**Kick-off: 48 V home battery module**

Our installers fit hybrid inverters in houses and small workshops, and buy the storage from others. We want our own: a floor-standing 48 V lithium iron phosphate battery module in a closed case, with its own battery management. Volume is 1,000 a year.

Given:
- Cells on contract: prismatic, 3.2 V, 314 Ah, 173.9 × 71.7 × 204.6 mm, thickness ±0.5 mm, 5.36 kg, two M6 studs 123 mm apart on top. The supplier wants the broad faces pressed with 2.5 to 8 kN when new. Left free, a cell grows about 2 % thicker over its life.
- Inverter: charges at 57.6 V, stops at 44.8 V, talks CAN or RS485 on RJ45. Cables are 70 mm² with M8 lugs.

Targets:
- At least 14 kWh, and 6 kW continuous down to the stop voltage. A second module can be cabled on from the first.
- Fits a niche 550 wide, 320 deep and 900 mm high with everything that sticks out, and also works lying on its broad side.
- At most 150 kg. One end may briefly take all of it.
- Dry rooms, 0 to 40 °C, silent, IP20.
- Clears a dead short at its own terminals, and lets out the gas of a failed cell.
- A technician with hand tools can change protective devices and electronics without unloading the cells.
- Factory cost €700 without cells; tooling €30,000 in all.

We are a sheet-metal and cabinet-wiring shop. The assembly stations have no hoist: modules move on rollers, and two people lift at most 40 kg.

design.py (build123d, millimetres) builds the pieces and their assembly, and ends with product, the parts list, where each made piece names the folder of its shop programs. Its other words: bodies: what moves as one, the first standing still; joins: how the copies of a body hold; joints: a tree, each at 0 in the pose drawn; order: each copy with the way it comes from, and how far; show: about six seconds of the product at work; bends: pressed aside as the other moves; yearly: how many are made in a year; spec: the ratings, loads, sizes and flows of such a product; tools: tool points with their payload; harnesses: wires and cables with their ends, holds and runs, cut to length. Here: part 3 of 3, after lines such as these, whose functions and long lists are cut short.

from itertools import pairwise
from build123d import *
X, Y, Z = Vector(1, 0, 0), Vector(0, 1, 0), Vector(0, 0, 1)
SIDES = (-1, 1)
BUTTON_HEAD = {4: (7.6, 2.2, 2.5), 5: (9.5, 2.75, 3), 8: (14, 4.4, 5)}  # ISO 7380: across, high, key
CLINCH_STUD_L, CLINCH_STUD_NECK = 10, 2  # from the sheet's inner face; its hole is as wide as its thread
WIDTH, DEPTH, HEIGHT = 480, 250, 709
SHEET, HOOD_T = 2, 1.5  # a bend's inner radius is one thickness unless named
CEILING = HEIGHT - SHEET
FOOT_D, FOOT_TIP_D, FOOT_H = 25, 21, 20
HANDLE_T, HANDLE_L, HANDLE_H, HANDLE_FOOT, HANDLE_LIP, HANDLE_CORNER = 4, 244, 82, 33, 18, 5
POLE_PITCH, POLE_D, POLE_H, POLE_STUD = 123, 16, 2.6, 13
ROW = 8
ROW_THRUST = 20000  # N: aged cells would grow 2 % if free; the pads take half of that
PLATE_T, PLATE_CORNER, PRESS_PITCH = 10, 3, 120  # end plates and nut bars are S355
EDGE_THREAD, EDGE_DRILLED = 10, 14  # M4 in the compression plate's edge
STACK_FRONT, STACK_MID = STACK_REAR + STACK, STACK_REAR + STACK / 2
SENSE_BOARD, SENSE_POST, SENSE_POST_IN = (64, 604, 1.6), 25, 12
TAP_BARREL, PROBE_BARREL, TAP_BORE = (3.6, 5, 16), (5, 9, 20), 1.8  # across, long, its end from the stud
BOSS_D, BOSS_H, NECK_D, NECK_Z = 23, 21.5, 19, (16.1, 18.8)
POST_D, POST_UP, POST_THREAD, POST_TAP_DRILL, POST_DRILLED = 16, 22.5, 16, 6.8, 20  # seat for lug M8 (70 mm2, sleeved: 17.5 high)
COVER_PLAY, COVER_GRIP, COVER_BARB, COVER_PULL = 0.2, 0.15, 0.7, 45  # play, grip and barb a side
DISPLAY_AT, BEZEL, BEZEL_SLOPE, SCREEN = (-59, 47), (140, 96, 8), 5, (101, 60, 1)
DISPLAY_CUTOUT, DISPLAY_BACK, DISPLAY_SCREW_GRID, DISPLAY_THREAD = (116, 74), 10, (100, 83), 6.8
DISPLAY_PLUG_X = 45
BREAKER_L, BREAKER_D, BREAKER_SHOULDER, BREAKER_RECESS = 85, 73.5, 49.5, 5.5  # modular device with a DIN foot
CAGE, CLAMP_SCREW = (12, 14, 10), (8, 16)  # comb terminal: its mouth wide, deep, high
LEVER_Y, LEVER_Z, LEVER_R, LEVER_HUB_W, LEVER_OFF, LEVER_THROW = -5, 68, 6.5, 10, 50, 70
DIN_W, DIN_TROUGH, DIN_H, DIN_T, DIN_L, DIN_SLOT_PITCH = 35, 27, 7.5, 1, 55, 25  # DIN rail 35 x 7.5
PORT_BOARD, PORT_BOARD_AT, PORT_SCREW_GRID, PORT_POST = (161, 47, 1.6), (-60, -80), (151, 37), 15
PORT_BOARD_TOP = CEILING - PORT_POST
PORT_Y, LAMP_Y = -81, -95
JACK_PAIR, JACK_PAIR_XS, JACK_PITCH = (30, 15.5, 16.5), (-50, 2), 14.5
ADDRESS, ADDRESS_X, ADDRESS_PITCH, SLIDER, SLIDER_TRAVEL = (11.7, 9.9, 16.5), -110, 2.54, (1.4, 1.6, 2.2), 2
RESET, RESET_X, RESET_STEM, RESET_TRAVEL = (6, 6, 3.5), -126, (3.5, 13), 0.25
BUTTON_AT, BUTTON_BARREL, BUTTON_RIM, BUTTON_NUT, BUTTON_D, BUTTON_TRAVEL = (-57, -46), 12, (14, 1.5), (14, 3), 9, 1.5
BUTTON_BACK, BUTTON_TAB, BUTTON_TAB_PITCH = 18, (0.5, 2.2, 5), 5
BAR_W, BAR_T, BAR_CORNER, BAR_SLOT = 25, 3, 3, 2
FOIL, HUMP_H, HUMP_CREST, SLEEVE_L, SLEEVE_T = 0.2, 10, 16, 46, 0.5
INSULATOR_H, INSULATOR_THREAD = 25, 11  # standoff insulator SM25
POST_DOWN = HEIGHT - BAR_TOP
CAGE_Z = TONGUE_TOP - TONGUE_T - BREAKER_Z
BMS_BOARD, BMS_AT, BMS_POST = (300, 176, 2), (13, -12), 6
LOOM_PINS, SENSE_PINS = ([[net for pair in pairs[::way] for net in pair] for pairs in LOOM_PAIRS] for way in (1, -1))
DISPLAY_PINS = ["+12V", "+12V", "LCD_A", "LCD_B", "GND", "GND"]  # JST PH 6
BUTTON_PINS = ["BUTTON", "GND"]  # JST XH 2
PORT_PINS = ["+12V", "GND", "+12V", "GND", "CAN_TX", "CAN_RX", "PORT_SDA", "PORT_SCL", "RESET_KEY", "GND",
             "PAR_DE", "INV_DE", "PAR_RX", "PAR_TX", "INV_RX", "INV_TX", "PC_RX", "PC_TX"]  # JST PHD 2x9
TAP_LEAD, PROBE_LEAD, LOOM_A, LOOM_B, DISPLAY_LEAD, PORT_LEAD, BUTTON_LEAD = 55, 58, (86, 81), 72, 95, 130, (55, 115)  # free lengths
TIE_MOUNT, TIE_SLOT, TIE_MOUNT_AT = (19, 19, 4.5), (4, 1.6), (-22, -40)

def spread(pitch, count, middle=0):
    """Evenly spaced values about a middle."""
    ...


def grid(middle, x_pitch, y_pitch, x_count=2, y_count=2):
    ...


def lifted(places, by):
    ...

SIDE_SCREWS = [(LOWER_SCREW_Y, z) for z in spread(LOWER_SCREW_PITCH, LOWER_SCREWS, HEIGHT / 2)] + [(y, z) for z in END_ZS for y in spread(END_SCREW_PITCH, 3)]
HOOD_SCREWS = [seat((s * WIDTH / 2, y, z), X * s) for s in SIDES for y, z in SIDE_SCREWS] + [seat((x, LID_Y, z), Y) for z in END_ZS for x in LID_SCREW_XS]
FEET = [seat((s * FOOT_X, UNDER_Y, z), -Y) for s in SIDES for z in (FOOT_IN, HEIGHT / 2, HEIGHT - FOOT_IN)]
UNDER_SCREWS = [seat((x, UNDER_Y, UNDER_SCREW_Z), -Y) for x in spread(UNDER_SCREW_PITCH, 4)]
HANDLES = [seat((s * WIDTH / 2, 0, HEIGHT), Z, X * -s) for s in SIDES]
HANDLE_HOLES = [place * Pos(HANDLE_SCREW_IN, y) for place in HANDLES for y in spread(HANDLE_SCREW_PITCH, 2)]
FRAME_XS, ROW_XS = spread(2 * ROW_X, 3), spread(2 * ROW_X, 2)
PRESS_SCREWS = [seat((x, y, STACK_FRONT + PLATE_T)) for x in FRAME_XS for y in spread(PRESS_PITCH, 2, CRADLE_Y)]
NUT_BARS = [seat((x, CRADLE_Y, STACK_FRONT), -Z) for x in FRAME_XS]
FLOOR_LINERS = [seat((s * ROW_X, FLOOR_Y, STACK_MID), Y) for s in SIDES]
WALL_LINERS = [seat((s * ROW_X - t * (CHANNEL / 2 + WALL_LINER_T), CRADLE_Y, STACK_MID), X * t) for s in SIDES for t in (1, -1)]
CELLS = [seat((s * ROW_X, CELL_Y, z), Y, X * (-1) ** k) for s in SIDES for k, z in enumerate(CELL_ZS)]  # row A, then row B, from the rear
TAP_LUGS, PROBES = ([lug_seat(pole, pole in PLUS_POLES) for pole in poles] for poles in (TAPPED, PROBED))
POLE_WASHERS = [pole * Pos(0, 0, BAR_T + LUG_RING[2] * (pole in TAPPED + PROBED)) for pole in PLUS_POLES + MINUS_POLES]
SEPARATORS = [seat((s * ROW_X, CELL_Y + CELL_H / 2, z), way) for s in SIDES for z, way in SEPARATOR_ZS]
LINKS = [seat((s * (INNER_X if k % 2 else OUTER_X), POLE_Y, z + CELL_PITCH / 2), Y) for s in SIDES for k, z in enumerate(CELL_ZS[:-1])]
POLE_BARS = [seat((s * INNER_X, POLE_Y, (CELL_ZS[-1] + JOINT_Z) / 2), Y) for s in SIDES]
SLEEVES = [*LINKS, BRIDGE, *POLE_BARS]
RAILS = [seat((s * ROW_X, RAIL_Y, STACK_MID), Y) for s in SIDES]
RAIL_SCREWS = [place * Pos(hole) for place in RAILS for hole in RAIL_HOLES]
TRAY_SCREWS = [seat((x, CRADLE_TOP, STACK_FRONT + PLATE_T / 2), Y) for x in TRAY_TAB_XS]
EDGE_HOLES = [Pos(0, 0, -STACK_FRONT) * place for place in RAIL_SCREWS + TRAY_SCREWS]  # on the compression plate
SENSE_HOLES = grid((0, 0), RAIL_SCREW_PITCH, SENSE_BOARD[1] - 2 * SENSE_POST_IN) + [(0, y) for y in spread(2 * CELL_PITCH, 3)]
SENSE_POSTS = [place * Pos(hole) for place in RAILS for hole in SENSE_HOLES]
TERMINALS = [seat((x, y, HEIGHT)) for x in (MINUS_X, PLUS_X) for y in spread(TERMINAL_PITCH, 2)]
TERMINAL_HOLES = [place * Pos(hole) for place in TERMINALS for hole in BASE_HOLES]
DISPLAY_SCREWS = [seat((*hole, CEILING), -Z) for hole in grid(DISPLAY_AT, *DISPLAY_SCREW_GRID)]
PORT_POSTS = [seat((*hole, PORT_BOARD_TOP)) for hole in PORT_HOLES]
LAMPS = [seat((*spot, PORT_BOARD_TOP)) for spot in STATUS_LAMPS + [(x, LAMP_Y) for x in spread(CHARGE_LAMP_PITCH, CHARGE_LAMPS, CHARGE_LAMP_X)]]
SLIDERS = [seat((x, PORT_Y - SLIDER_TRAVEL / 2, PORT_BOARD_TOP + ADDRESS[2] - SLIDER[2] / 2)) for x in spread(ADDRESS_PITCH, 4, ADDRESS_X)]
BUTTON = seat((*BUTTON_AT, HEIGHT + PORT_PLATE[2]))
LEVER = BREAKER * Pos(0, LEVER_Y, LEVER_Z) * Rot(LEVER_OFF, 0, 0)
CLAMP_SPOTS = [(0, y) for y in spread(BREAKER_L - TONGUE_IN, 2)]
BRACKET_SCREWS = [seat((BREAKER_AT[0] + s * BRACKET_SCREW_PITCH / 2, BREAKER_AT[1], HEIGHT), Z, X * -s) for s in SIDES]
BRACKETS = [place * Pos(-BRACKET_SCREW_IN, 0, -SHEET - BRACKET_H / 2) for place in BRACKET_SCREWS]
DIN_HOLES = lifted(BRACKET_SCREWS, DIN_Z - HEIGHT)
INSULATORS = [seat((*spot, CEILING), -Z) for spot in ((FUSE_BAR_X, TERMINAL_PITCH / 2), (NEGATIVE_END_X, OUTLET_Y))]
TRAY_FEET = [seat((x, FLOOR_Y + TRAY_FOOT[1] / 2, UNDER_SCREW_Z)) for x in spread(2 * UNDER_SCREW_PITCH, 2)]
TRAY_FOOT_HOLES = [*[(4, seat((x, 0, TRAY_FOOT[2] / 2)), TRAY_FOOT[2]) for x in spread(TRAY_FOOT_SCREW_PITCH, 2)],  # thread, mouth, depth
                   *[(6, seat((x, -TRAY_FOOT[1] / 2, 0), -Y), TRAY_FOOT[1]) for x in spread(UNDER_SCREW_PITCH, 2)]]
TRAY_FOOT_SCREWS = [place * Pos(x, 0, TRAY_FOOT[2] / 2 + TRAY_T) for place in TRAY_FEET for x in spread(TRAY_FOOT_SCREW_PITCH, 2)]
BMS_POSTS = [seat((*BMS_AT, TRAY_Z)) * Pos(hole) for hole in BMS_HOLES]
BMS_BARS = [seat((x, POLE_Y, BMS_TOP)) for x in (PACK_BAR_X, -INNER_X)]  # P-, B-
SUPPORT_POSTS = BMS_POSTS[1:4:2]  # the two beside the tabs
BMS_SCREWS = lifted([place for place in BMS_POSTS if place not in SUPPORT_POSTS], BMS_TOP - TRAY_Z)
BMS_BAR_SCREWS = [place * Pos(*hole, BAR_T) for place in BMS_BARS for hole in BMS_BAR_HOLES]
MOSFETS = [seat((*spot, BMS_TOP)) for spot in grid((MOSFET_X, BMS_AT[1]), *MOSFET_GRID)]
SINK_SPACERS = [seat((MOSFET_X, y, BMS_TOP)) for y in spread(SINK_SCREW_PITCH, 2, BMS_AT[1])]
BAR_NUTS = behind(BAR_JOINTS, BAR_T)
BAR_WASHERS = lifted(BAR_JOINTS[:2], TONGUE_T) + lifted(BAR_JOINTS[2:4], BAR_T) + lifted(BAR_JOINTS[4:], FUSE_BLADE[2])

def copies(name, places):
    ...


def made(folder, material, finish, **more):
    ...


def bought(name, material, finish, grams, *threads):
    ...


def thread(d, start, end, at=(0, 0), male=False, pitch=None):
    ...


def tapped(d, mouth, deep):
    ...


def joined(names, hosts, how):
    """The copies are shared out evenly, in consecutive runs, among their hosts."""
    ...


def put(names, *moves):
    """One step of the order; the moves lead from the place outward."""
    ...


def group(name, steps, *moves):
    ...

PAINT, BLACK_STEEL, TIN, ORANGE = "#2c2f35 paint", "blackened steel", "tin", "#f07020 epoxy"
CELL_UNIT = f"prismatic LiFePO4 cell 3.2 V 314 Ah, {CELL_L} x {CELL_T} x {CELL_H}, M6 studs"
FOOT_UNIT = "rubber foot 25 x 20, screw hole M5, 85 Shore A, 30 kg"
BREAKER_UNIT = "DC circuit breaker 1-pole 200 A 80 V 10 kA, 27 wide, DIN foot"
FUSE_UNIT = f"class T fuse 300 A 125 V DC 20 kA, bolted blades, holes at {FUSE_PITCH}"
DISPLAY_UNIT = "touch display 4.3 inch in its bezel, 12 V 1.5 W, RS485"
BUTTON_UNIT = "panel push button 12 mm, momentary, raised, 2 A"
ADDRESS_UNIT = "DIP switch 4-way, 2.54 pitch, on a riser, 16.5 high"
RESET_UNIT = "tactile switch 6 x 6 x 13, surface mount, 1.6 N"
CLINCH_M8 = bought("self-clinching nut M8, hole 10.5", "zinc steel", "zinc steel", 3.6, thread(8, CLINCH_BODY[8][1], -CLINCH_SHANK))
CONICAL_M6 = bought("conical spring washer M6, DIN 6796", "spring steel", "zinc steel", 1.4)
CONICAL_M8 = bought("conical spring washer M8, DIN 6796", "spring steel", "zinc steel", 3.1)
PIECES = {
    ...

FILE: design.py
    "Hood": made("hood", "steel DC01", PAINT),
    "Hood screw": {"bought": "ISO7380 M5x8", "finish": BLACK_STEEL},
    "Hood nut": {"bought": "CLINCH M5"},
    "Handle": made("handle", "mild steel S235", PAINT),
    "Handle screw": {"bought": "ISO7380 M8x16", "finish": BLACK_STEEL},
    "Handle doubler": made("handle_doubler", "mild steel S235", PAINT),
    "Handle nut": CLINCH_M8,
    "Foot": bought(FOOT_UNIT, "rubber", "#55585e rubber", 9),
    "Foot washer": bought(FOOT_UNIT, "zinc steel", "zinc steel", 0.8),
    "Foot screw": {"bought": "ISO4762 M5x12", "finish": BLACK_STEEL},
    "Foot nut": {"bought": "CLINCH M5"},
    "Earth nut": {"bought": "CLINCH M4"},
    "Label": bought("self-adhesive label 60 x 60", "PET", "#e0c020 plastic", 0.9),

    "Side frame": made("side_frame", "mild steel S235", PAINT),
    "Divider": made("divider", "mild steel S235", PAINT),
    "Divider cheek": made("divider_cheek", "mild steel S235", PAINT),
    "Rear plate": made("rear_plate", "structural steel S355", PAINT),
    "Compression plate": made("compression_plate", "structural steel S355", PAINT, threads=[tapped(4, place, EDGE_THREAD) for place in EDGE_HOLES]),
    "Nut bar": made("nut_bar", "structural steel S355", PAINT, threads=[thread(8, 0, PLATE_T, (0, y)) for y in spread(PRESS_PITCH, 2)]),
    "Compression washer": {"bought": "ISO7089 M8"},
    "Compression screw": {"bought": "ISO4017 M8x35"},
    "Underside washer": bought("spring lock washer M6, DIN 7980", "spring steel", BLACK_STEEL, 0.6),
    "Underside screw": {"bought": "ISO4762 M6x12", "finish": BLACK_STEEL},

    "Floor liner": made("floor_liner", "G10 laminate", "#d8c838 plastic"),
    "Wall liner": made("wall_liner", "G10 laminate", "#d8c838 plastic"),
    "Lid liner": made("lid_liner", "G10 laminate", "#d8c838 plastic"),
    "Separator": made("separator", "G10 laminate", "#d8c838 plastic"),
    "Cell pad": made("cell_pad", "foam", "black foam"),
    "Cell": bought(CELL_UNIT, "aluminium case, blue film", "blue plastic", 5354),
    "Cell plus pole": bought(CELL_UNIT, "aluminium", "aluminium", 2, thread(6, 0, POLE_STUD, male=True)),
    "Cell minus pole": bought(CELL_UNIT, "aluminium", "aluminium", 2, thread(6, 0, POLE_STUD, male=True)),
    "Series link": made("series_link", "laminated busbar copper", TIN),
    "Rear bridge": made("rear_bridge", "laminated busbar copper", TIN),
    "Pole bar": made("pole_bar", "laminated busbar copper", TIN),
    "Link sleeve": bought(f"heat-shrink busbar sleeve 30/15, {SLEEVE_L} long", "LDPE", "#f07020 plastic", 1.5),
    "Tap lug": bought("crimp ring terminal M6, bare, for 0.25 to 1 mm2", "copper", TIN, 0.9),
    "Temperature probe": bought("thermistor NTC 10k B3435 in a ring lug M6, insulated for 1.5 kV, two leads", "copper", TIN, 1.5),
    "Pole washer": CONICAL_M6,
    "Pole nut": {"bought": "ISO4032 M6"},

    "Top rail": made("top_rail", "structural steel S355", PAINT),
    "Rail pad": made("rail_pad", "foam", "black foam"),
    "Rail screw": {"bought": "ISO4762 M4x10"},
    "Sensing standoff": {"bought": f"STANDOFF M3x{SENSE_POST}"},
    "Sensing board A": made("sensing_board_a", "FR4", "green"),
    "Sensing board B": made("sensing_board_b", "FR4", "green"),
    "Sensing washer": {"bought": "NYLON M3"},
    "Sensing screw": {"bought": "ISO7045 M3x8"},

    "BMS tray": made("bms_tray", "steel DC01", "zinc steel"),
    "Tray screw": {"bought": "ISO4762 M4x10"},
    "Tray foot": made("tray_foot", "mild steel S235", "zinc steel", threads=[tapped(*hole) for hole in TRAY_FOOT_HOLES]),
    "Tray foot screw": {"bought": "ISO4762 M4x8"},
    "BMS standoff": {"bought": f"STANDOFF M4x{BMS_POST}"},
    "BMS board": made("bms_board", "FR4", "green"),
    "BMS screw": {"bought": "ISO4762 M4x8"},
    "BMS bar": made("bms_bar", "copper ETP", TIN),
    "BMS bar screw": {"bought": "ISO7380 M4x10"},
    "BMS bar washer": {"bought": "ISO7089 M4"},
    "BMS bar nut": {"bought": "ISO4032 M4"},
    "BMS bar support": made("bms_bar_support", "GPO-3 laminate", "#a83228 plastic"),
    "Support washer": {"bought": "ISO7089 M4"},
    "Support screw": {"bought": "ISO4762 M4x45"},
    "MOSFET": bought("power MOSFET 100 V 300 A 1.5 mOhm, TOLL, 0.55 W", "copper", "black plastic", 0.8),
    "Thermal pad": made("thermal_pad", "silicone", "grey rubber"),
    "Heat sink": made("heat_sink", "aluminium 6063-T6", "black anodised aluminium"),
    "Sink spacer": bought("round spacer M3 x 4, bore 3.2, outside 6, nylon", "PA6", "natural white nylon", 0.1),
    "Sink screw": {"bought": "ISO7045 M3x12"},

    "BMS link": made("bms_link", "laminated busbar copper", TIN),
    "BMS link sleeve": bought("heat-shrink busbar sleeve 25/10, 95 long", "LDPE", "#f07020 plastic", 2),
    "Breaker outlet": made("breaker_outlet", "copper ETP", TIN),
    "Negative bar": made("negative_bar", "copper ETP", ORANGE),
    "Positive bar": made("positive_bar", "copper ETP", ORANGE),
    "Fuse bar": made("fuse_bar", "copper ETP", ORANGE),
    "Fuse": bought(FUSE_UNIT, "copper", TIN, 85),
    "Fuse body": bought(FUSE_UNIT, "melamine", "#e8e2d0 plastic", 28),
    "Insulator stud": bought("self-clinching stud M6 x 12, flush head, hole 6", "zinc steel", "zinc steel", 2.5,
                             thread(6, CLINCH_STUD_NECK, CLINCH_STUD_L, male=True)),
    "Insulator": bought("busbar insulator 25 high M6", "BMC with brass inserts", "red plastic", 20,
                        thread(6, 1.2, INSULATOR_THREAD), thread(6, INSULATOR_H - 1.2, INSULATOR_H - INSULATOR_THREAD)),
    "Insulator washer": CONICAL_M6,
    "Insulator screw": {"bought": "ISO4762 M6x12"},
    "Bar nut": CLINCH_M8,
    "Bar washer": CONICAL_M8,
    "Bar bolt": {"bought": "ISO4017 M8x20"},
    "Post washer": CONICAL_M8,
    "Post bolt": {"bought": "ISO4017 M8x16"},

    "Terminal post": made("terminal_post", "copper ETP", TIN, threads=[thread(8, POST_UP, POST_UP - POST_THREAD), thread(8, -POST_DOWN, POST_THREAD - POST_DOWN)]),
    "Black terminal base": made("terminal_base", "PA6-GF30 V0", "black plastic"),
    "Red terminal base": made("terminal_base", "PA6-GF30 V0", "#d8283c plastic"),
    "Black terminal cover": made("terminal_cover", "PC V0", "black plastic", flexible=True),
    "Red terminal cover": made("terminal_cover", "PC V0", "#d8283c plastic", flexible=True),
    "Base washer": bought("spring lock washer M3, DIN 7980", "spring steel", "zinc steel", 0.1),
    "Base screw": {"bought": "ISO7045 M3x8"},
    "Base nut": {"bought": "CLINCH M3"},
    "Lug washer": CONICAL_M8,
    "Lug bolt": {"bought": "ISO4017 M8x16"},
    "Terminal cap": bought("silicone push-on cap, 18 inside, 16.5 deep", "silicone", "grey rubber", 2.3),

    "Breaker": bought(BREAKER_UNIT, "PA6-GF30 V0", "#dcdfe2 plastic", 160, *[thread(CLAMP_SCREW[0], CAGE_Z + CAGE[2], BREAKER_SHOULDER, at) for at in CLAMP_SPOTS]),
    "Breaker clamp screw": bought(BREAKER_UNIT, "zinc steel", "zinc steel", 5.9, thread(CLAMP_SCREW[0], CLAMP_SCREW[1], 0, male=True)),
    "Breaker lever": bought(BREAKER_UNIT, "PA6-GF30 V0", "#2f8fd8 plastic", 3),
    "DIN rail": bought(f"DIN rail 35 x 7.5, slotted, {DIN_L} long", "zinc steel", "zinc steel", 17),
    "DIN rail washer": bought("heavy washer M4, DIN 7349", "zinc steel", "zinc steel", 1.2),
    "DIN rail screw": {"bought": "ISO4762 M4x8"},
    "DIN rail nut": {"bought": "CLINCH M4"},
    "Breaker bracket": made("breaker_bracket", "steel DC01", "zinc steel"),
    "Bracket screw": {"bought": "ISO7380 M4x8", "finish": BLACK_STEEL},
    "Bracket nut": {"bought": "CLINCH M4"},

    "Display": bought(DISPLAY_UNIT, "ABS V0", "black plastic", 130, *[thread(3, 0, DISPLAY_THREAD, at) for at in grid((0, 0), *DISPLAY_SCREW_GRID)]),
    "Display glass": bought(DISPLAY_UNIT, "glass", "#1c2238 plastic", 15),
    "Display screw": {"bought": "ISO7045 M3x8"},
    "Interface plate": made("interface_plate", "aluminium 5052-H32", "#2a282e paint"),
    "Interface plate screw": {"bought": "ISO7045 M3x8", "finish": BLACK_STEEL},
    "Interface standoff": bought("hexagon standoff M3 x 15, female-female, 5.5 across flats, brass", "brass", "brass", 2.6,
                                 thread(3, 0, PORT_POST / 2), thread(3, PORT_POST, PORT_POST / 2)),
    "Interface board": made("interface_board", "FR4", "green"),
    "Interface board screw": {"bought": "ISO7045 M3x8"},
    "RJ45 jack pair": bought("RJ45 jack 1 x 2, upright", "PBT-GF30 V0", "black plastic", 7),
    "RJ12 jack": bought("RJ12 jack 6P6C, upright", "PBT-GF30 V0", "black plastic", 3),
    "Dry contact block": bought("spring terminal block 4-way, 3.81 pitch, upright, 8 A", "PA6 V0", "#3fae7a plastic", 3),
    "Address switch": bought(ADDRESS_UNIT, "PBT-GF30 V0", "#d84848 plastic", 2),
    "Address slider": bought(ADDRESS_UNIT, "PBT-GF30 V0", "white plastic", 0.01),
    "Reset switch": bought(RESET_UNIT, "PA6", "black plastic", 0.25),
    "Reset button": bought(RESET_UNIT, "acetal (POM)", "black plastic", 0.13),
    "LED": bought("indicator LED 3 mm on a 12 mm spacer, 2 V 5 mA", "epoxy", "#40684a plastic", 0.25),
    "Power switch": bought(BUTTON_UNIT, "stainless steel 304", "stainless steel", 5, thread(BUTTON_BARREL, 0, -12, male=True, pitch=0.75)),
    "Power button": bought(BUTTON_UNIT, "stainless steel 304", "stainless steel", 0.8),
    "Power switch nut": bought(BUTTON_UNIT, "nickel brass", "nickel", 1.1, thread(BUTTON_BARREL, -SHEET, -SHEET - BUTTON_NUT[1], pitch=0.75)),
    "Tie mount": bought("self-adhesive cable tie mount 19 x 19", "PA6", "natural white nylon", 0.8),
}

hood_screws, hood_nuts = copies("Hood screw", HOOD_SCREWS), copies("Hood nut", HOOD_SCREWS)
hood_faces = [(slice(0, len(SIDE_SCREWS)), -X), (slice(len(SIDE_SCREWS), 2 * len(SIDE_SCREWS)), X), (slice(2 * len(SIDE_SCREWS), None), Y)]
doublers, handle_nuts = copies("Handle doubler", HANDLE_HOLES), copies("Handle nut", HANDLE_HOLES)
panel_nuts = [*copies("Base nut", TERMINAL_HOLES), "Earth nut-1"]
brackets, bracket_nuts, din_nuts = copies("Breaker bracket", BRACKETS), copies("Bracket nut", BRACKETS), copies("DIN rail nut", DIN_HOLES)
frames, nut_bars = ["Side frame-1", "Divider-1", "Side frame-2"], copies("Nut bar", NUT_BARS)
sense_posts = copies("Sensing standoff", SENSE_POSTS)
separators, cell_pads = copies("Separator", SEPARATORS), copies("Cell pad", SEPARATORS)
links, sleeves = [*copies("Series link", LINKS), "Rear bridge-1", *copies("Pole bar", POLE_BARS)], copies("Link sleeve", SLEEVES)
tap_lugs, pole_washers, pole_nuts = copies("Tap lug", TAP_LUGS), copies("Pole washer", POLE_WASHERS), copies("Pole nut", POLE_WASHERS)
bridge, bridged = len(LINKS), (0, len(CELLS) + ROW)  # among the links; among the poles
posts = copies("Terminal post", TERMINALS)
bases, covers = ([f"{colour} terminal {part}-{k}" for colour in ("Black", "Red") for k in (1, 2)] for part in ("base", "cover"))
cover_joints = [f"{pole} cover {k}" for pole in ("minus", "plus") for k in (1, 2)]
tabs = ["Negative bar-1", "BMS bar-1", "BMS bar-2", "Fuse bar-1", "Fuse bar-1", "Positive bar-1"]
studs = copies("Insulator stud", INSULATORS)
bar_nuts, bar_washers, bar_bolts = copies("Bar nut", BAR_NUTS), copies("Bar washer", BAR_WASHERS), copies("Bar bolt", BAR_WASHERS)
sliders = copies("Address slider", SLIDERS)
slider_joints = [f"address {k}" for k in range(1, len(SLIDERS) + 1)]
ports = [*copies("RJ45 jack pair", JACK_PAIR_XS), "RJ12 jack-1", "Dry contact block-1", *copies("LED", LAMPS)]

JOINS = [
    # self-clinching nuts, studs and standoffs: the sheet flows into their knurl and undercut; drawn as plain shanks of the hole's size
    *joined([*hood_nuts, *panel_nuts, *studs, *copies("Foot nut", FEET)], "Body-1", "press"),
    *joined(handle_nuts, doublers, "press"),
    *joined(bar_nuts, tabs, "press"),  # once the bars are tinned and coated
    *joined(copies("BMS standoff", BMS_POSTS), "BMS tray-1", "press"),
    *joined(sense_posts, copies("Top rail", RAILS), "press"),
    *joined(bracket_nuts, brackets, "press"),
    *joined(din_nuts, brackets, "press"),
    # MIG: unbroken at the frames' ends and round the doublers, stitches along floor and cheek
    *joined(nut_bars, frames, "weld"),
    *joined(frames, "Rear plate-1", "weld"),  # inside each channel, clear of the cells
    *joined(["Divider-1", nut_bars[1]], "Divider cheek-1", "weld"),
    *joined([*frames, *doublers], "Body-1", "weld"),
    # self-adhesive sheet
    *joined([*copies("Floor liner", FLOOR_LINERS), "Label-1", "Tie mount-1"], "Body-1", "glue"),
    *joined(copies("Wall liner", WALL_LINERS), ["Side frame-1", "Divider-1", "Divider cheek-1", "Side frame-2"], "glue"),
    *joined(cell_pads, separators, "glue"),
    *joined(copies("Rail pad", RAILS), copies("Top rail", RAILS), "glue"),
    ["Lid liner-1", "Hood-1", "glue"],
    ["Thermal pad-1", "Heat sink-1", "glue"],
    # transfer tape
    *joined(separators[::ROW + 1], "Rear plate-1", "glue"),
    *joined(separators[ROW::ROW + 1], "Compression plate-1", "glue"),

    *joined([*copies("BMS bar", BMS_BARS), *copies("MOSFET", MOSFETS)], "BMS board-1", "solder"),
    *joined([*ports, "Address switch-1", "Reset switch-1"], "Interface board-1", "solder"),  # by pins, which are left off
    *joined(bases, posts, "overmould"),
    *joined(copies("Terminal cap", TERMINALS), copies("Lug washer", TERMINALS), "press"),  # by hand; it comes off for a cable
]

JOINTS = [
    {"name": "breaker", "type": "hinge", "on": "case", "moves": "breaker", "at": LEVER.position, "axis": -X, "range": [0, LEVER_THROW],
     "holds_by": ["Breaker lever-1", "Breaker-1"]},
    {"name": "power", "type": "slide", "on": "case", "moves": "power", "at": BUTTON.position, "axis": -Z, "range": [0, BUTTON_TRAVEL]},
    {"name": "reset", "type": "slide", "on": "case", "moves": "reset", "at": [RESET_X, PORT_Y, PORT_BOARD_TOP + RESET[2]], "axis": -Z, "range": [0, RESET_TRAVEL]},
    *[{"name": name, "type": "slide", "on": "case", "moves": name, "at": place.position, "axis": Y, "range": [0, SLIDER_TRAVEL], "holds_by": [copy, "Address switch-1"]}
      for name, copy, place in zip(slider_joints, sliders, SLIDERS)],
    *[{"name": name, "type": "turn-slide", "on": "case", "moves": name, "at": place.position, "axis": Y, "about": Z,
       "range": {"slide": [0, COVER_PULL], "turn": [-180, 180]}, "comes_out": True, "holds_by": [copy, holder]}
      for name, copy, holder, place in zip(cover_joints, covers, bases, lifted(TERMINALS, sum(NECK_Z) / 2))],
]

OUT = Y * 300  # out through the lid's side
NEAR = 30  # the last straight run of a fastener
PAST_LIP = Z * 20
link_steps = [group(f"link {k}", [put(bar), {"put": [cover], "along": bar}], OUT) for k, (bar, cover) in enumerate(zip(links, sleeves), 1)]
ORDER = [
    # the welded body
    put("Body-1"),
    put(doublers, Z * -NEAR, OUT),
    *[put([nut for nut, place in zip(hood_nuts[part], HOOD_SCREWS[part]) if (place.position.Z > STACK_MID) == (s < 0)], way * -10, Z * s * NEAR, OUT)
      for part, way in hood_faces for s in SIDES],
    put(copies("Foot nut", FEET), OUT),
    put([*handle_nuts, *panel_nuts], Z * -NEAR, OUT),
    put(studs, Z * NEAR),
    *group("cradle", [
        put("Rear plate-1"),
        *[step for k, (wall, bar) in enumerate(zip(frames, nut_bars), 1) for step in group(f"frame {k}", [put(wall), put(bar, Z * NEAR)], Z * NEAR)],
        put("Divider cheek-1", X * NEAR),
    ], Y * 10, Z * NEAR, OUT),
    *[put([copy, washer], Y * -NEAR) for copy, washer in zip(copies("Foot", FEET), copies("Foot washer", FEET))],
    put(copies("Foot screw", FEET), Y * -NEAR),

    # the panel, while the case is empty; each base is moulded round its post, and not slid on
    *[step for k, (insert, moulding) in enumerate(zip(posts, bases), 1) for step in group(f"terminal {k}", [put(insert), put(moulding, Z * 60)], Z * 60)],
    put(copies("Base washer", TERMINAL_HOLES), Z * 60),
    put(copies("Base screw", TERMINAL_HOLES), Z * 60),
    put(["Display-1", "Display glass-1"], Z * 60),
    put(copies("Display screw", DISPLAY_SCREWS), Z * -60, OUT),
    put("Interface plate-1", Z * 60),
    put(["Power switch-1", "Power button-1"], Z * 60),
    put(["Power switch nut-1", "Tie mount-1"], Z * -60, OUT),
    *group("interface", [
        put("Interface board-1"),
        put(ports, Z * NEAR),
        put(["Address switch-1", *sliders], Z * NEAR),
        put(["Reset switch-1", "Reset button-1"], Z * NEAR),
        put(copies("Interface standoff", PORT_POSTS), Z * NEAR),
        put(copies("Interface board screw", PORT_POSTS), Z * -NEAR),
    ], Z * -60, OUT),
    put(copies("Interface plate screw", PORT_POSTS), Z * 60),
    put(copies("Insulator", INSULATORS), Z * -60, OUT),
    *group("fuse bar", [put("Fuse bar-1"), put(bar_nuts[3:5], Y * -60)], Z * -60, OUT),
    *group("positive bar", [put("Positive bar-1"), put(bar_nuts[5], Y * -180)], Z * -60, OUT),
    *group("negative bar", [put("Negative bar-1"), put(bar_nuts[0], Z * NEAR)], Z * -60, OUT),
    put([*copies("Insulator washer", INSULATORS), *copies("Post washer", TERMINALS)], Z * -60, OUT),
    put([*copies("Insulator screw", INSULATORS), *copies("Post bolt", TERMINALS)], Z * -60, OUT),

    # the cells
    put(copies("Floor liner", FLOOR_LINERS), PAST_LIP, OUT),
    put(copies("Wall liner", WALL_LINERS)[::2], PAST_LIP, OUT),
    put(copies("Wall liner", WALL_LINERS)[1::2], PAST_LIP, OUT),
    *[step for k in range(ROW) for step in (
        put(separators[k::ROW + 1], PAST_LIP, OUT),
        put(cell_pads[k::ROW + 1], PAST_LIP, OUT),
        *[put([f"{part}-{n}" for part in ("Cell", "Cell plus pole", "Cell minus pole")], PAST_LIP, OUT) for n in (k + 1, ROW + k + 1)],
    )],
    *group("compression plate", [
        put("Compression plate-1"),
        put(separators[ROW::ROW + 1], Z * -NEAR),
        put(cell_pads[ROW::ROW + 1], Z * -NEAR),
    ], Z * 3, OUT),
    put(copies("Compression washer", PRESS_SCREWS), Z * NEAR, OUT),
    put(copies("Compression screw", PRESS_SCREWS), Z * 37, OUT),  # drawn up in turn with a ratchet from the lid's side, to 24 N m

    # rails and sensing boards
    *[step for k, half in enumerate((sense_posts[:len(SENSE_HOLES)], sense_posts[len(SENSE_HOLES):]), 1)
      for step in group(f"rail {k}", [put(f"Top rail-{k}"), put(half, Y * -NEAR), put(f"Rail pad-{k}", Y * -NEAR)], Z * PLATE_T, OUT)],
    put(copies("Rail screw", RAIL_SCREWS), OUT),
    put(["Sensing board A-1", "Sensing board B-1"], OUT),
    put(copies("Sensing washer", SENSE_POSTS), OUT),
    put(copies("Sensing screw", SENSE_POSTS), OUT),

    # the BMS is built on its tray on the bench; a jig holds the tabs at their pitch while the bars are screwed and soldered
    *group("BMS", [
        put("BMS board-1"),
        put(copies("MOSFET", MOSFETS), Z * NEAR),
        *[step for k in (1, 2) for step in group(f"BMS bar {k}", [put(tabs[k]), put(bar_nuts[k], Y * -160)], Z * 60)],
        put(copies("BMS bar screw", BMS_BAR_SCREWS), Z * 60),
        put(copies("BMS bar washer", BMS_BAR_SCREWS), Z * -NEAR),
        put(copies("BMS bar nut", BMS_BAR_SCREWS), Z * -NEAR),
        put(copies("Sink spacer", SINK_SPACERS), Z * 60),
        *group("sink", [put("Heat sink-1"), put("Thermal pad-1", Z * -NEAR)], Z * 60),
        put(copies("Sink screw", SINK_SPACERS), Z * -NEAR),
        *group("tray", [
            put("BMS tray-1"),
            put([*copies("BMS standoff", BMS_POSTS), *copies("Tray foot", TRAY_FEET)], Z * -NEAR),
            put(copies("Tray foot screw", TRAY_FOOT_SCREWS), Z * NEAR),
        ], Z * -NEAR),
        put(copies("BMS screw", BMS_SCREWS), Z * 60),
        put("BMS bar support-1", Z * 60),
        put(copies("Support washer", SUPPORT_POSTS), Z * 60),
        put(copies("Support screw", SUPPORT_POSTS), Z * 60),
    ], Z * 1.5, OUT),
    put(copies("Tray screw", TRAY_SCREWS), OUT),
    put(copies("Underside washer", UNDER_SCREWS), Y * -NEAR),
    put(copies("Underside screw", UNDER_SCREWS), Y * -60),

    # link and outlet are clamped in the breaker on the bench. Two bolts and two screws free it again, to retighten its clamps or to let the BMS out
    *group("breaker", [
        put("DIN rail-1"),
        put(["Breaker-1", "Breaker lever-1", *copies("Breaker clamp screw", CLAMP_SPOTS)], X * DIN_L),
        *[step for k, s in enumerate(SIDES)
          for step in group(f"bracket {k + 1}", [put(brackets[k]), put([bracket_nuts[k], din_nuts[k]], Z * -10, Y * NEAR)], X * s * NEAR)],
        put(copies("DIN rail washer", DIN_HOLES), Z * 20, Y * 60),
        put(copies("DIN rail screw", DIN_HOLES), Z * 20, Y * 60),
        *group("BMS link", [put("BMS link-1"), {"put": ["BMS link sleeve-1"], "along": "BMS link-1"}], Y * 60),
        put("Breaker outlet-1", Y * -60),
    ], Z * -20, Y * 100, Z * -5, OUT),
    put(copies("Bracket screw", BRACKET_SCREWS), Z * 60),
    put(bar_washers[0], Z * -NEAR, X * -120),
    put(bar_bolts[0], Z * -NEAR, X * -120),

    # links and fuse; pole nuts take 4 N m, M8 bolts 12 N m. The rows are still apart, so no current can flow between the string's ends
    *[step for k, steps in enumerate(link_steps) if k != bridge for step in steps],
    put([*tap_lugs[:ROW], *tap_lugs[ROW + 1:], *copies("Temperature probe", PROBES)], OUT),
    *[put([name for k, name in enumerate(names) if k not in bridged], OUT) for names in (pole_washers, pole_nuts)],
    put(["Fuse-1", "Fuse body-1"], OUT),
    put(bar_washers[1:], OUT),
    put(bar_bolts[1:], OUT),

    # the rear bridge closes the string, then the looms are plugged; before any work on the bars, looms and bridge come off
    *link_steps[bridge],
    put(tap_lugs[ROW], OUT),
    *[put([names[k] for k in bridged], OUT) for names in (pole_washers, pole_nuts)],

    # the case is shut; the hood is earthed through its screws, whose seats are left bare
    *group("hood", [put("Hood-1"), put("Lid liner-1", -OUT)], OUT),
    *[put(hood_screws[part], way * NEAR) for part, way in hood_faces],
    put(copies("Handle", HANDLES), Z * 60),
    *[put(copies("Handle screw", HANDLE_HOLES)[part], Z * 20, X * s * NEAR, Z * 80) for part, s in ((slice(0, 2), 1), (slice(2, 4), -1))],
    put(copies("Lug washer", TERMINALS), Z * 100),
    put(copies("Lug bolt", TERMINALS), Z * 100),
    put(copies("Terminal cap", TERMINALS), Z * 100),
    put(covers, Y * COVER_PULL, Z * 100),
    put("Label-1", Z * 100),
]


# ================================================================ wiring
# String, 44.8 to 57.6 V, 157 A: plus by bars and the 300 A fuse to the red terminals; minus by the BMS's shunts and MOSFETs and the breaker to the black ones.
# BMS supply, from the plus pole, 0.5 A at most: tap lead 16, a 2 A fuse on sensing board B, loom B; it returns by the B- bar.
# Poles 0 to 16: a lug and a short lead to the sensing board, where tap and feed part.
# Taps, a few mA: a 1 A fuse, loom, the BMS's two monitors. Feeds, 2 A while balancing: a 3 A fuse, loom.
# Probes 1 to 4: their own leads, sensing board, loom, the controller's analogue inputs.
# 12 V from the BMS, 1 A at most: 0.13 A by the display lead, with RS485; 0.2 A by the interface lead, with the ports' signals, lamps, address, reset and relays.
# Power button: the button lead, to monitor A's wake input and the controller.
SENSING_BOARDS, BMS_IN, STRING_SHUT = ("Sensing board A-1", "Sensing board B-1"), "Tray screw-1", pole_nuts[bridged[0]]


def pole_lead(name, lug, place, barrel, end, pads, long, wires):
    """From a lug over the edge of its sensing board into the holes there. It is soldered in on the bench, and not in the pack"""
    across, _, reach = barrel
    mouth, ahead, crest = ((place * Pos(reach + on, 0, up)).position for on, up in ((0, across / 2), (1, across / 2), (9, 27)))
    row = int(mouth.X > 0)
    crest += X * (ROW_XS[row] - crest.X) / 10
    return {"name": name, "after": STRING_SHUT,
            "ends": {"lug": {"on": lug, **end, "at": mouth, "out": ahead - mouth}, "board": {"board": SENSING_BOARDS[row], "ref": pads, "out": Y}},
            "runs": [["lug", long, crest, "board"]],
            "wires": [[net, f"lug.{pin}", f"board.{pin}", *wire] for pin, (net, *wire) in enumerate(wires, 1)]}


def bms_lead(name, socket, pins, far, via, wire, after, cover=None, holds=None, mirrored=False):
    """From a socket of the BMS to the far end. wire gives size, colour and amps by the start of a net's name."""
    numbers = range(1, len(pins) + 1)
    far_numbers = [first + row for first in numbers[-2::-2] for row in (0, 1)] if mirrored else numbers
    return {"name": name, "after": after,
            "ends": {"bms": {"board": "BMS board-1", "ref": socket, "after": BMS_IN}, "far": far}, "holds": holds or {},
            "runs": [{"via": ["far", *via, "bms"], **({"cover": cover} if cover else {})}],
            "wires": [[net, f"bms.{pin}", f"far.{far_pin}", *next(kind for start, kind in wire.items() if net.startswith(start))]
                      for pin, far_pin, net in zip(numbers, far_numbers, pins) if net]}


LOOM_WIRE = {"FEED0": ("AWG22 black", 2), "FEED": ("AWG22 white", 2), "TAP": ("AWG26 blue", 0.01), "VBAT": ("AWG22 red", 0.5),
             "NTC_": ("AWG26 black", 0.001), "NTC": ("AWG26 yellow", 0.001)}
LEAD_WIRE = {"+12V": ("AWG26 red", 0.1), "GND": ("AWG26 black", 0.1), "LCD_B": ("AWG26 blue", 0.03), "": ("AWG26 white", 0.03)}
LOOM_ENDS = [{"board": board, "ref": "J1", "keyed": "a label at each end", "after": STRING_SHUT} for board in SENSING_BOARDS]  # end for end, a loom crosses no nets
CROSSING = POLE_BARS[0] * Pos(0, 4, BAR_T + HUMP_H + SLEEVE_T + 4)  # loom A on the minus pole bar's sleeve

HARNESSES = [
    *[pole_lead(f"Tap lead {k}", lug, place, TAP_BARREL, {"drawn": lug, "by": "ring M6"}, f"J{10 + k}", TAP_LEAD, [(f"POLE{k}", f"AWG22 silicone {'red' if k else 'black'}", 2)])
      for k, (lug, place) in enumerate(zip(tap_lugs, TAP_LUGS))],
    *[pole_lead(f"Probe lead {k}", lug, place, PROBE_BARREL, {"by": "lead", "pitch": 1.2}, f"J{30 + k}", PROBE_LEAD, [(net, "AWG26 black", 0.001) for net in (f"NTC{k}", "NTC_RETURN")])
      for k, (lug, place) in enumerate(zip(copies("Temperature probe", PROBES), PROBES), 1)],
    bms_lead("Loom A", "J1", LOOM_PINS[0], LOOM_ENDS[0], [LOOM_A[0], (-85, 111, 635), "tape", LOOM_A[1], (-5, 100, 636)], LOOM_WIRE, BMS_IN, "braid",
             {"tape": {"by": "tape", "on": sleeves[-2], "at": CROSSING.position, "along": X, "after": STRING_SHUT}}, mirrored=True),
    bms_lead("Loom B", "J2", LOOM_PINS[1], LOOM_ENDS[1], [LOOM_B, (92, 106, 639)], LOOM_WIRE, BMS_IN, mirrored=True),
    bms_lead("Interface lead", "J3", PORT_PINS, {"board": "Interface board-1", "ref": "J1"}, [PORT_LEAD, (-10, -40, 664), (0, 5, 666)], LEAD_WIRE, "Interface plate screw-1", "braid"),
    bms_lead("Display lead", "J4", DISPLAY_PINS,
             {"on": "Display-1", "by": "JST PH 6", "at": (DISPLAY_AT[0] + DISPLAY_PLUG_X, DISPLAY_AT[1], HEIGHT - DISPLAY_BACK), "out": -Z, "row": Y},
             [DISPLAY_LEAD, (10, 55, 671)], LEAD_WIRE, "Display screw-1", "twisted"),
    bms_lead("Button lead", "J5", BUTTON_PINS,
             {"on": "Power switch-1", "by": "solder", "at": BUTTON.position - Z * (BUTTON_BACK + BUTTON_TAB[2]), "out": -Z, "row": X, "pitch": BUTTON_TAB_PITCH},
             [BUTTON_LEAD[0], (-46, -42, 684), "tie", BUTTON_LEAD[1], (0, -38, 684), (-20, -10, 672)], LEAD_WIRE, "Tie mount-1", "twisted",
             {"tie": {"tie": "Tie mount-1", "at": (*TIE_MOUNT_AT, CEILING - TIE_MOUNT[2] - 1.2), "along": X}}),
]

product = {
    "name": "48 V LiFePO4 battery module",
    "yearly": 1000,
    "pieces": PIECES,
    "bodies": {
        "case": ["Body-1"], "breaker": ["Breaker lever-1"], "power": ["Power button-1"], "reset": ["Reset button-1"],
        **{name: [copy] for name, copy in zip(slider_joints + cover_joints, sliders + covers)},
    },
    "joins": JOINS,
    "joints": JOINTS,
    "bends": [list(pair) for pair in zip(covers, bases)],
    "harnesses": HARNESSES,
    "order": ORDER,
    "show": [
        {"move": {name + ".slide": COVER_PULL for name in cover_joints}, "seconds": 1.2},
        {"move": {name + ".slide": 0 for name in cover_joints}, "seconds": 1.2},
        {"move": {slider_joints[0]: SLIDER_TRAVEL}, "seconds": 0.5},
        {"move": {"breaker": LEVER_THROW}, "seconds": 1},
        {"move": {"power": BUTTON_TRAVEL}, "seconds": 0.5},
        {"move": {"power": 0}, "seconds": 0.4},
        {"light": True, "seconds": 1.2},
    ],
    "spec": {
        "size": [WIDTH + 2 * BUTTON_HEAD[5][1], DEPTH + FOOT_H + BUTTON_HEAD[5][1], HEIGHT + HANDLE_H],
        "grams": 138000,
        "volts": 51.2, "amps": 157, "hz": 0, "cooling": "AN", "ip": "IP20",
        "ka": 13,  # 57.6 V on 4.3 milliohm; the fuse breaks what is beyond the breaker
        "watts_lost": 110,  # cells 67, bars and joints 14, breaker and fuse 10, the BMS's power stage 15, electronics 4
        "mates": [
            ["Cell-1", "prismatic 280"], ["Floor liner-1", "prismatic bay 280", list(CELLS[0].position), list(Y)], ["Breaker-1", "DIN foot"], ["DIN rail-1", "DIN rail"],
            *[[copy, "M8"] for copy in posts], ["Earth nut-1", "M4"],
        ],
        "swap": {"pull": [0, 0, 1], "grip": "Handle-1", "release": "breaker", "live": False, "tools": True},  # with the breaker off, the cables are unbolted too
        "loads": [
            *[{"on": f"Cell-{k}", "newtons": ROW_THRUST, "way": [0, 0, 1]} for k in (ROW, 2 * ROW)],  # each row's front cell, against the compression plate
            *[{"on": copy, "newtons": 1360, "way": [0, 0, 1]} for copy in copies("Handle", HANDLES)],  # either takes about the whole weight
        ],
    },
}
